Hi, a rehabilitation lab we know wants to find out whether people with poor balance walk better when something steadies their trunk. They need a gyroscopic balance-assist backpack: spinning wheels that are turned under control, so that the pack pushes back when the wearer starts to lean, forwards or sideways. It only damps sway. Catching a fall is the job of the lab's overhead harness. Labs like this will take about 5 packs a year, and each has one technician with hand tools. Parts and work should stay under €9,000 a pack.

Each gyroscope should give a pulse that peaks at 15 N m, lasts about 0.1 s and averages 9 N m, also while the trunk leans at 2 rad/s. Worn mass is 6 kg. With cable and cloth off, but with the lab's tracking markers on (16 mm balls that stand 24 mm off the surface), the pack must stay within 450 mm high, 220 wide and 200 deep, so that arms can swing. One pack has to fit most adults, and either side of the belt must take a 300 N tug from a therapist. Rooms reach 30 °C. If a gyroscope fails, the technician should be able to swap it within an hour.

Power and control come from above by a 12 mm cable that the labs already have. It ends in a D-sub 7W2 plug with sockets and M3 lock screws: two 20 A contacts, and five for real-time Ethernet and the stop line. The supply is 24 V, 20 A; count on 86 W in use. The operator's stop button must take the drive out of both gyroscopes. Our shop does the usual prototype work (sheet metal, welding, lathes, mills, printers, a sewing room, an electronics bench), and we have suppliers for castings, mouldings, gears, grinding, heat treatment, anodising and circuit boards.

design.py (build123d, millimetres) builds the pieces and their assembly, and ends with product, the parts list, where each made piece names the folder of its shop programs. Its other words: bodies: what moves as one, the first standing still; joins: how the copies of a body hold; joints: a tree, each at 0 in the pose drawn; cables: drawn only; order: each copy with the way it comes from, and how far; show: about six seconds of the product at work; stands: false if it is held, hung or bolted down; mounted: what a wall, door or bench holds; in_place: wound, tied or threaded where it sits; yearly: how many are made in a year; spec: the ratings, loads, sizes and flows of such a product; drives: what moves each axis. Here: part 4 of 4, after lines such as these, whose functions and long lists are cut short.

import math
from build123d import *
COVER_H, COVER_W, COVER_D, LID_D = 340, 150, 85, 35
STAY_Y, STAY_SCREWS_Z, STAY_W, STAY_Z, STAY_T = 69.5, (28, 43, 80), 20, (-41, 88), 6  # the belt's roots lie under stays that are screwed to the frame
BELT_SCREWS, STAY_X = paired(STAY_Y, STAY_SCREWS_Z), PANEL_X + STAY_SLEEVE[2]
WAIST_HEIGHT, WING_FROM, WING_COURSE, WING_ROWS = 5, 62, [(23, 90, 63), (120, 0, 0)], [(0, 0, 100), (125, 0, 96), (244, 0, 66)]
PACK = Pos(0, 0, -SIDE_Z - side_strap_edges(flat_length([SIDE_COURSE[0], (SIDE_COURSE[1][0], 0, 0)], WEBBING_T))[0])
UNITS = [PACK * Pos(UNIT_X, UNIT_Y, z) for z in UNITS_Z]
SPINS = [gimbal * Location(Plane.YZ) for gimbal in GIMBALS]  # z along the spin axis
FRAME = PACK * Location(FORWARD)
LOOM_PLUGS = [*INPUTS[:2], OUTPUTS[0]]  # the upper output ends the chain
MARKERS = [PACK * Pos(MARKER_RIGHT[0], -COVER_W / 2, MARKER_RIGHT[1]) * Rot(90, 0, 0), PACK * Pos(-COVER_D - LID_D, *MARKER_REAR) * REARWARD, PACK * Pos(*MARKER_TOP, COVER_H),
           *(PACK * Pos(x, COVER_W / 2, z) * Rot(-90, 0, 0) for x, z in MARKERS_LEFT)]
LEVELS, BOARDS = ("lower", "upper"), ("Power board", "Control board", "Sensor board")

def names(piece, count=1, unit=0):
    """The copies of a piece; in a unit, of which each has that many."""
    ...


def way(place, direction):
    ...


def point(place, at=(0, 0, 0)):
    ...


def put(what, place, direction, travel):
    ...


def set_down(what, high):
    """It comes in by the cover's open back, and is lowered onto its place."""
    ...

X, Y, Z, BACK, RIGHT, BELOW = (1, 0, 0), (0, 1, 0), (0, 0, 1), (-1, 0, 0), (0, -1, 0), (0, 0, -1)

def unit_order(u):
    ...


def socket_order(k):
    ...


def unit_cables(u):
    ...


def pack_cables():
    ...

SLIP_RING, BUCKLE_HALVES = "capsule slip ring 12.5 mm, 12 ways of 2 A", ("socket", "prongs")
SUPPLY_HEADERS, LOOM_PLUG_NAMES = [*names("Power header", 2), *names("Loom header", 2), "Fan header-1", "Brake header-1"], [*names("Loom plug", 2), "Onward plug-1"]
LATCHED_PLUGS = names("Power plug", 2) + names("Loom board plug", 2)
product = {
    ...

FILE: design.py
    # All four axes turn without end
    "joints": [joint for level, unit, spin in zip(LEVELS, UNITS, SPINS) for joint in (
        {"name": f"{level} gimbal", "type": "hinge", "on": "pack", "moves": f"{level} gimbal", "at": point(unit), "axis": [0, 0, 1]},
        {"name": f"{level} spin", "type": "hinge", "on": f"{level} gimbal", "moves": f"{level} flywheel", "at": point(unit), "axis": way(spin, Z)})],
    # Both drives are direct. Gimbal: 0.11 N m/A at 7 A and 18 A; the controller stops at 33 rad/s, for a peak of 15 N m. Spin: 0.0096 N m/A at 1.7 A and 3.5 A, 20,000 rpm;
    "drives": [drive for u, level in enumerate(LEVELS) for drive in (
        {"joint": f"{level} gimbal", "by": names("Gimbal motor stator", 1, u) + names("Gimbal motor rotor", 1, u), "rated": 0.77, "peak": 2, "speed": 1900, "brake": False},
        {"joint": f"{level} spin", "by": names("Spin motor stator", 1, u) + names("Spin motor rotor", 1, u), "rated": 0.016, "peak": 0.033, "speed": 120000, "brake": False})],

    # Rails: 24 V from a bench supply of 20 A, by the tether and a fuse of 10 A slow. The four drives take 3.6 A in use (86 W), 6 A at their rated torques, and 18 A for 0.1 s
    #   at their peaks (32 A2s, a tenth of what melts the fuse); each servo drive falls back to its rated current after that. The D-sub contacts bear 20 A, the supply board's plugs 23 A.
    #   From that rail the fan behind its own fuse of 0.5 A on the supply board;
    #   the stop line, 24 V, limited to 0.1 A, by the tether from the button beside the operator; on each power board 12 V, 30 mA for the gate drivers, made from the stop line by a switching regulator,
    #   and 3.3 V, 0.3 A; 5 V, 0.15 A from each servo drive for its encoder.
    # Braking: the supply board switches the brake resistor across the rail at 27.9 V and off at 27.3, each within 0.2. It takes 165 W, so both wheels can be run down at peak torque
    #   (138 W, 1 kJ, 15 s), which warms its case by 25 K. Should it stay on, the cut-out in its plus lead opens in about half a minute, with the frame 4 K warmer, and stays open
    #   until it is reset with the lid off; the drives then stop braking at 30 V, and the wheels coast.
    # Stop: with the stop line open the spin bridges are dead and the wheels coast. Each servo drive shorts its gimbal motor, whose drag holds the gimbal under 20 rad/s
    #   in a lean of 2 rad/s, and the moment under 10 N m. There are no friction brakes. A thermistor on each control board stops its unit at 70 C.
    # The pack's cables, in order: tether (2 x 2.5 mm2, EtherCAT, stop line); loom from the inlet, its minus (1.5 mm2) to the first power plug, its signals (EtherCAT, stop line, screen)
    #   to the first signal plug; the inlet's plus to the fuse (1.5 mm2, tied along it); fuse to the first power plug, ahead of every load; plus, minus and signals from the second plugs,
    #   and their loom (2 x 1.5 mm2, EtherCAT, stop line) to the lower unit's input; its output to the upper unit's input, whose own output is spare, as the two units are alike;
    #   the fan's two leads; brake plug to the cut-out, cut-out to the resistor, and brake plug to the resistor (1 mm2, 6 A).
    # A unit's cables, in order: input to output (24 V on 2 x 1 mm2, 9 A peak, stop line); input to the servo drive's XT30 (2 x 1 mm2); input to the power board (2 x 0.75 mm2, stop line);
    #   input to the servo drive's signal plug (EtherCAT in, stop line to its safe torque off); that plug to the output (EtherCAT out); slip ring to the power board (three phases
    #   of four leads, 3.5 A peak); encoder to the servo drive; gimbal motor to its MR30 (3 x 0.75 mm2, 18 A peak); sensor board to its RS-485 gateway, which carries wheel speed,
    #   its command and the inertial sensor over EtherCAT; slip ring to the lead socket (three of four leads); lead plug to the spin motor (three, bonded along the cage).
    "cables": [*pack_cables(), *unit_cables(0), *unit_cables(1)],
    "order": [
        *unit_order(0), *unit_order(1),
        {"group": "plate", "steps": [{"put": ["Back plate-1"]}, put(names("Vest nut", 8), PACK, BACK, 5)]},
        {"group": "supply", "steps": [{"put": ["Supply board-1"]}, put(SUPPLY_HEADERS, PACK, Z, 10)]},
        {"group": "inlet", "steps": [{"put": ["Inlet plate-1"]}, *socket_order(4)]},
        *[{"group": strap.lower(), "steps": [{"put": [f"{strap} buckle {half}-1" for half in BUCKLE_HALVES]}, {"put": names(f"{strap} webbing", 2), "in_place": "threaded"}]} for strap in ("Belt", "Chest")],
        {"group": "vest", "steps": [
            {"put": ["Back panel-1"]}, {"put": ["Haul loop-1"], "in_place": "threaded"},  # folded over the panel's edge and stitched
            put(["Back pad-1"], PACK, X, 25), put(["Pad lining-1"], PACK, X, 10),
            put(["Right shoulder strap-1", "Left shoulder strap-1"], PACK, X, 80), put(["Right shoulder pad-1"], PACK, RIGHT, 100), put(["Left shoulder pad-1"], PACK, Y, 100),
            put(names("Belt wing", 2), PACK, X, 60), put(names("Wing pad", 2), PACK, BELOW, 110), put(["@belt"], PACK, X, 50),
            put(["Strap adjuster-1"], PACK, RIGHT, 15), put(["Strap adjuster-2"], PACK, Y, 15), {"put": ["Right side strap-1", "Left side strap-1"], "in_place": "threaded"},
            put(["@chest"], PACK, X, 40)]},
        {"put": ["Cover-1"]}, put(names("Insert", 5), PACK, BACK, 15), put(["@inlet"], PACK, Z, 15), put(names("Inlet screw", 4), PACK, Z, 12), put(names("Inlet nut", 4), PACK, BELOW, 8),
        put(["Carrier frame-1"], PACK, X, 20), put(names("Cover washer", 6), PACK, BACK, 90), put(names("Cover screw", 6), PACK, BACK, 105),
        put(names("Cut-out post", 2), PACK, BACK, 100), put(["Brake resistor-1"], PACK, BACK, 95), put(names("Resistor screw", 2), PACK, BACK, 100),
        put(["@plate"], PACK, X, 10), put(names("Plate screw", 8), PACK, X, 15),
        set_down(["Fan-1"], 15), put(names("Fan screw", 4), PACK, BELOW, 18), set_down(names("Fan nut", 4), 8), set_down(["Thermal cut-out-1"], 1), put(names("Cut-out screw", 2), PACK, BACK, 85),
        set_down(names("Supply board insert", 3), 8), set_down(["@supply"], 3), {"put": names("Supply board screw", 3), "path": [[0, 0, 16], [-4, 0, 6], [-COVER_D, 0, 0]]},
        set_down(["Fan plug-1", "Brake plug-1"], 14),
        put(LATCHED_PLUGS, PACK, BACK, 55), put(["Fuse holder-1"], PACK, BELOW, 28), set_down(["Fuse nut-1"], 25),
        put(["@lower unit"], PACK, BACK, 95), put(names("Frame screw", 4), PACK, X, 28), put(["@upper unit"], PACK, BACK, 95), put(names("Frame screw", 4, 1), PACK, X, 28),
        *[step for k, (plug, socket) in enumerate(zip(LOOM_PLUG_NAMES, LOOM_PLUGS))
          for step in (put([plug], socket, Z, 10), put(names("Plug hood", 1, k), socket, Z, 10), put(names("Plug screw", 2, k), socket, Z, 12))],
        put(["Lid-1"], PACK, BACK, 40), put(names("Lid screw", 5), PACK, BACK, 48),
        put(["@vest"], PACK, X, 200), put(names("Vest washer", 8), PACK, X, 25), put(names("Vest screw", 4) + names("Yoke screw", 4), PACK, X, 30),
        put(names("Stay sleeve", 6), PACK, X, 15), put(names("Belt stay", 2), PACK, X, 15), put(names("Belt screw", 6), PACK, X, 25),
        *[step for k, place in enumerate(MARKERS) for step in (put(names("Marker base", 1, k), place, Z, 10), put(names("Marker ball", 1, k), place, Z, 10))],
        put(["Tether plug-1"], PACK, Z, 15), put(names("Tether lock screw", 2), PACK, Z, 55), {"put": ["Tether keeper-1"], "in_place": "tied"},
    ],
    "show": [{"move": {"lower spin": 1080, "upper spin": 1080}, "seconds": 1},
             *[{"move": {"lower gimbal": lower, "upper gimbal": upper, "lower spin": 1080 + 1800 * k, "upper spin": 1080 + 1800 * k}, "seconds": 1.25, "steady": True}
               for k, (lower, upper) in enumerate(((90, -90), (-45, 45), (200, 200), (360, 360)), 1)]],
    "stands": False,
    "mounted": ["Back panel-1"],
    "spec": {"grams": 6000, "volts": 24, "watts": 86,
             "flywheel": {"kg_m2": 2.265e-4, "rpm": 20000, "newton_metre_seconds": 0.474},
             "unit_pulse": {"peak_newton_metres": 15, "mean_newton_metres": 9, "seconds": 0.1, "newton_metre_seconds": 0.95},
             "loads": [{"on": "Belt stay-2", "newtons": 300, "way": [1, 0, 0], "at": point(FRAME, (STAY_Y, WAIST_HEIGHT, STAY_X))},
                       *[{"on": name, "newtons": 300, "way": [0, 0, 1 if k % 2 else -1]} for k, name in enumerate(names("Spin bearing outer ring", 4))]]},
}
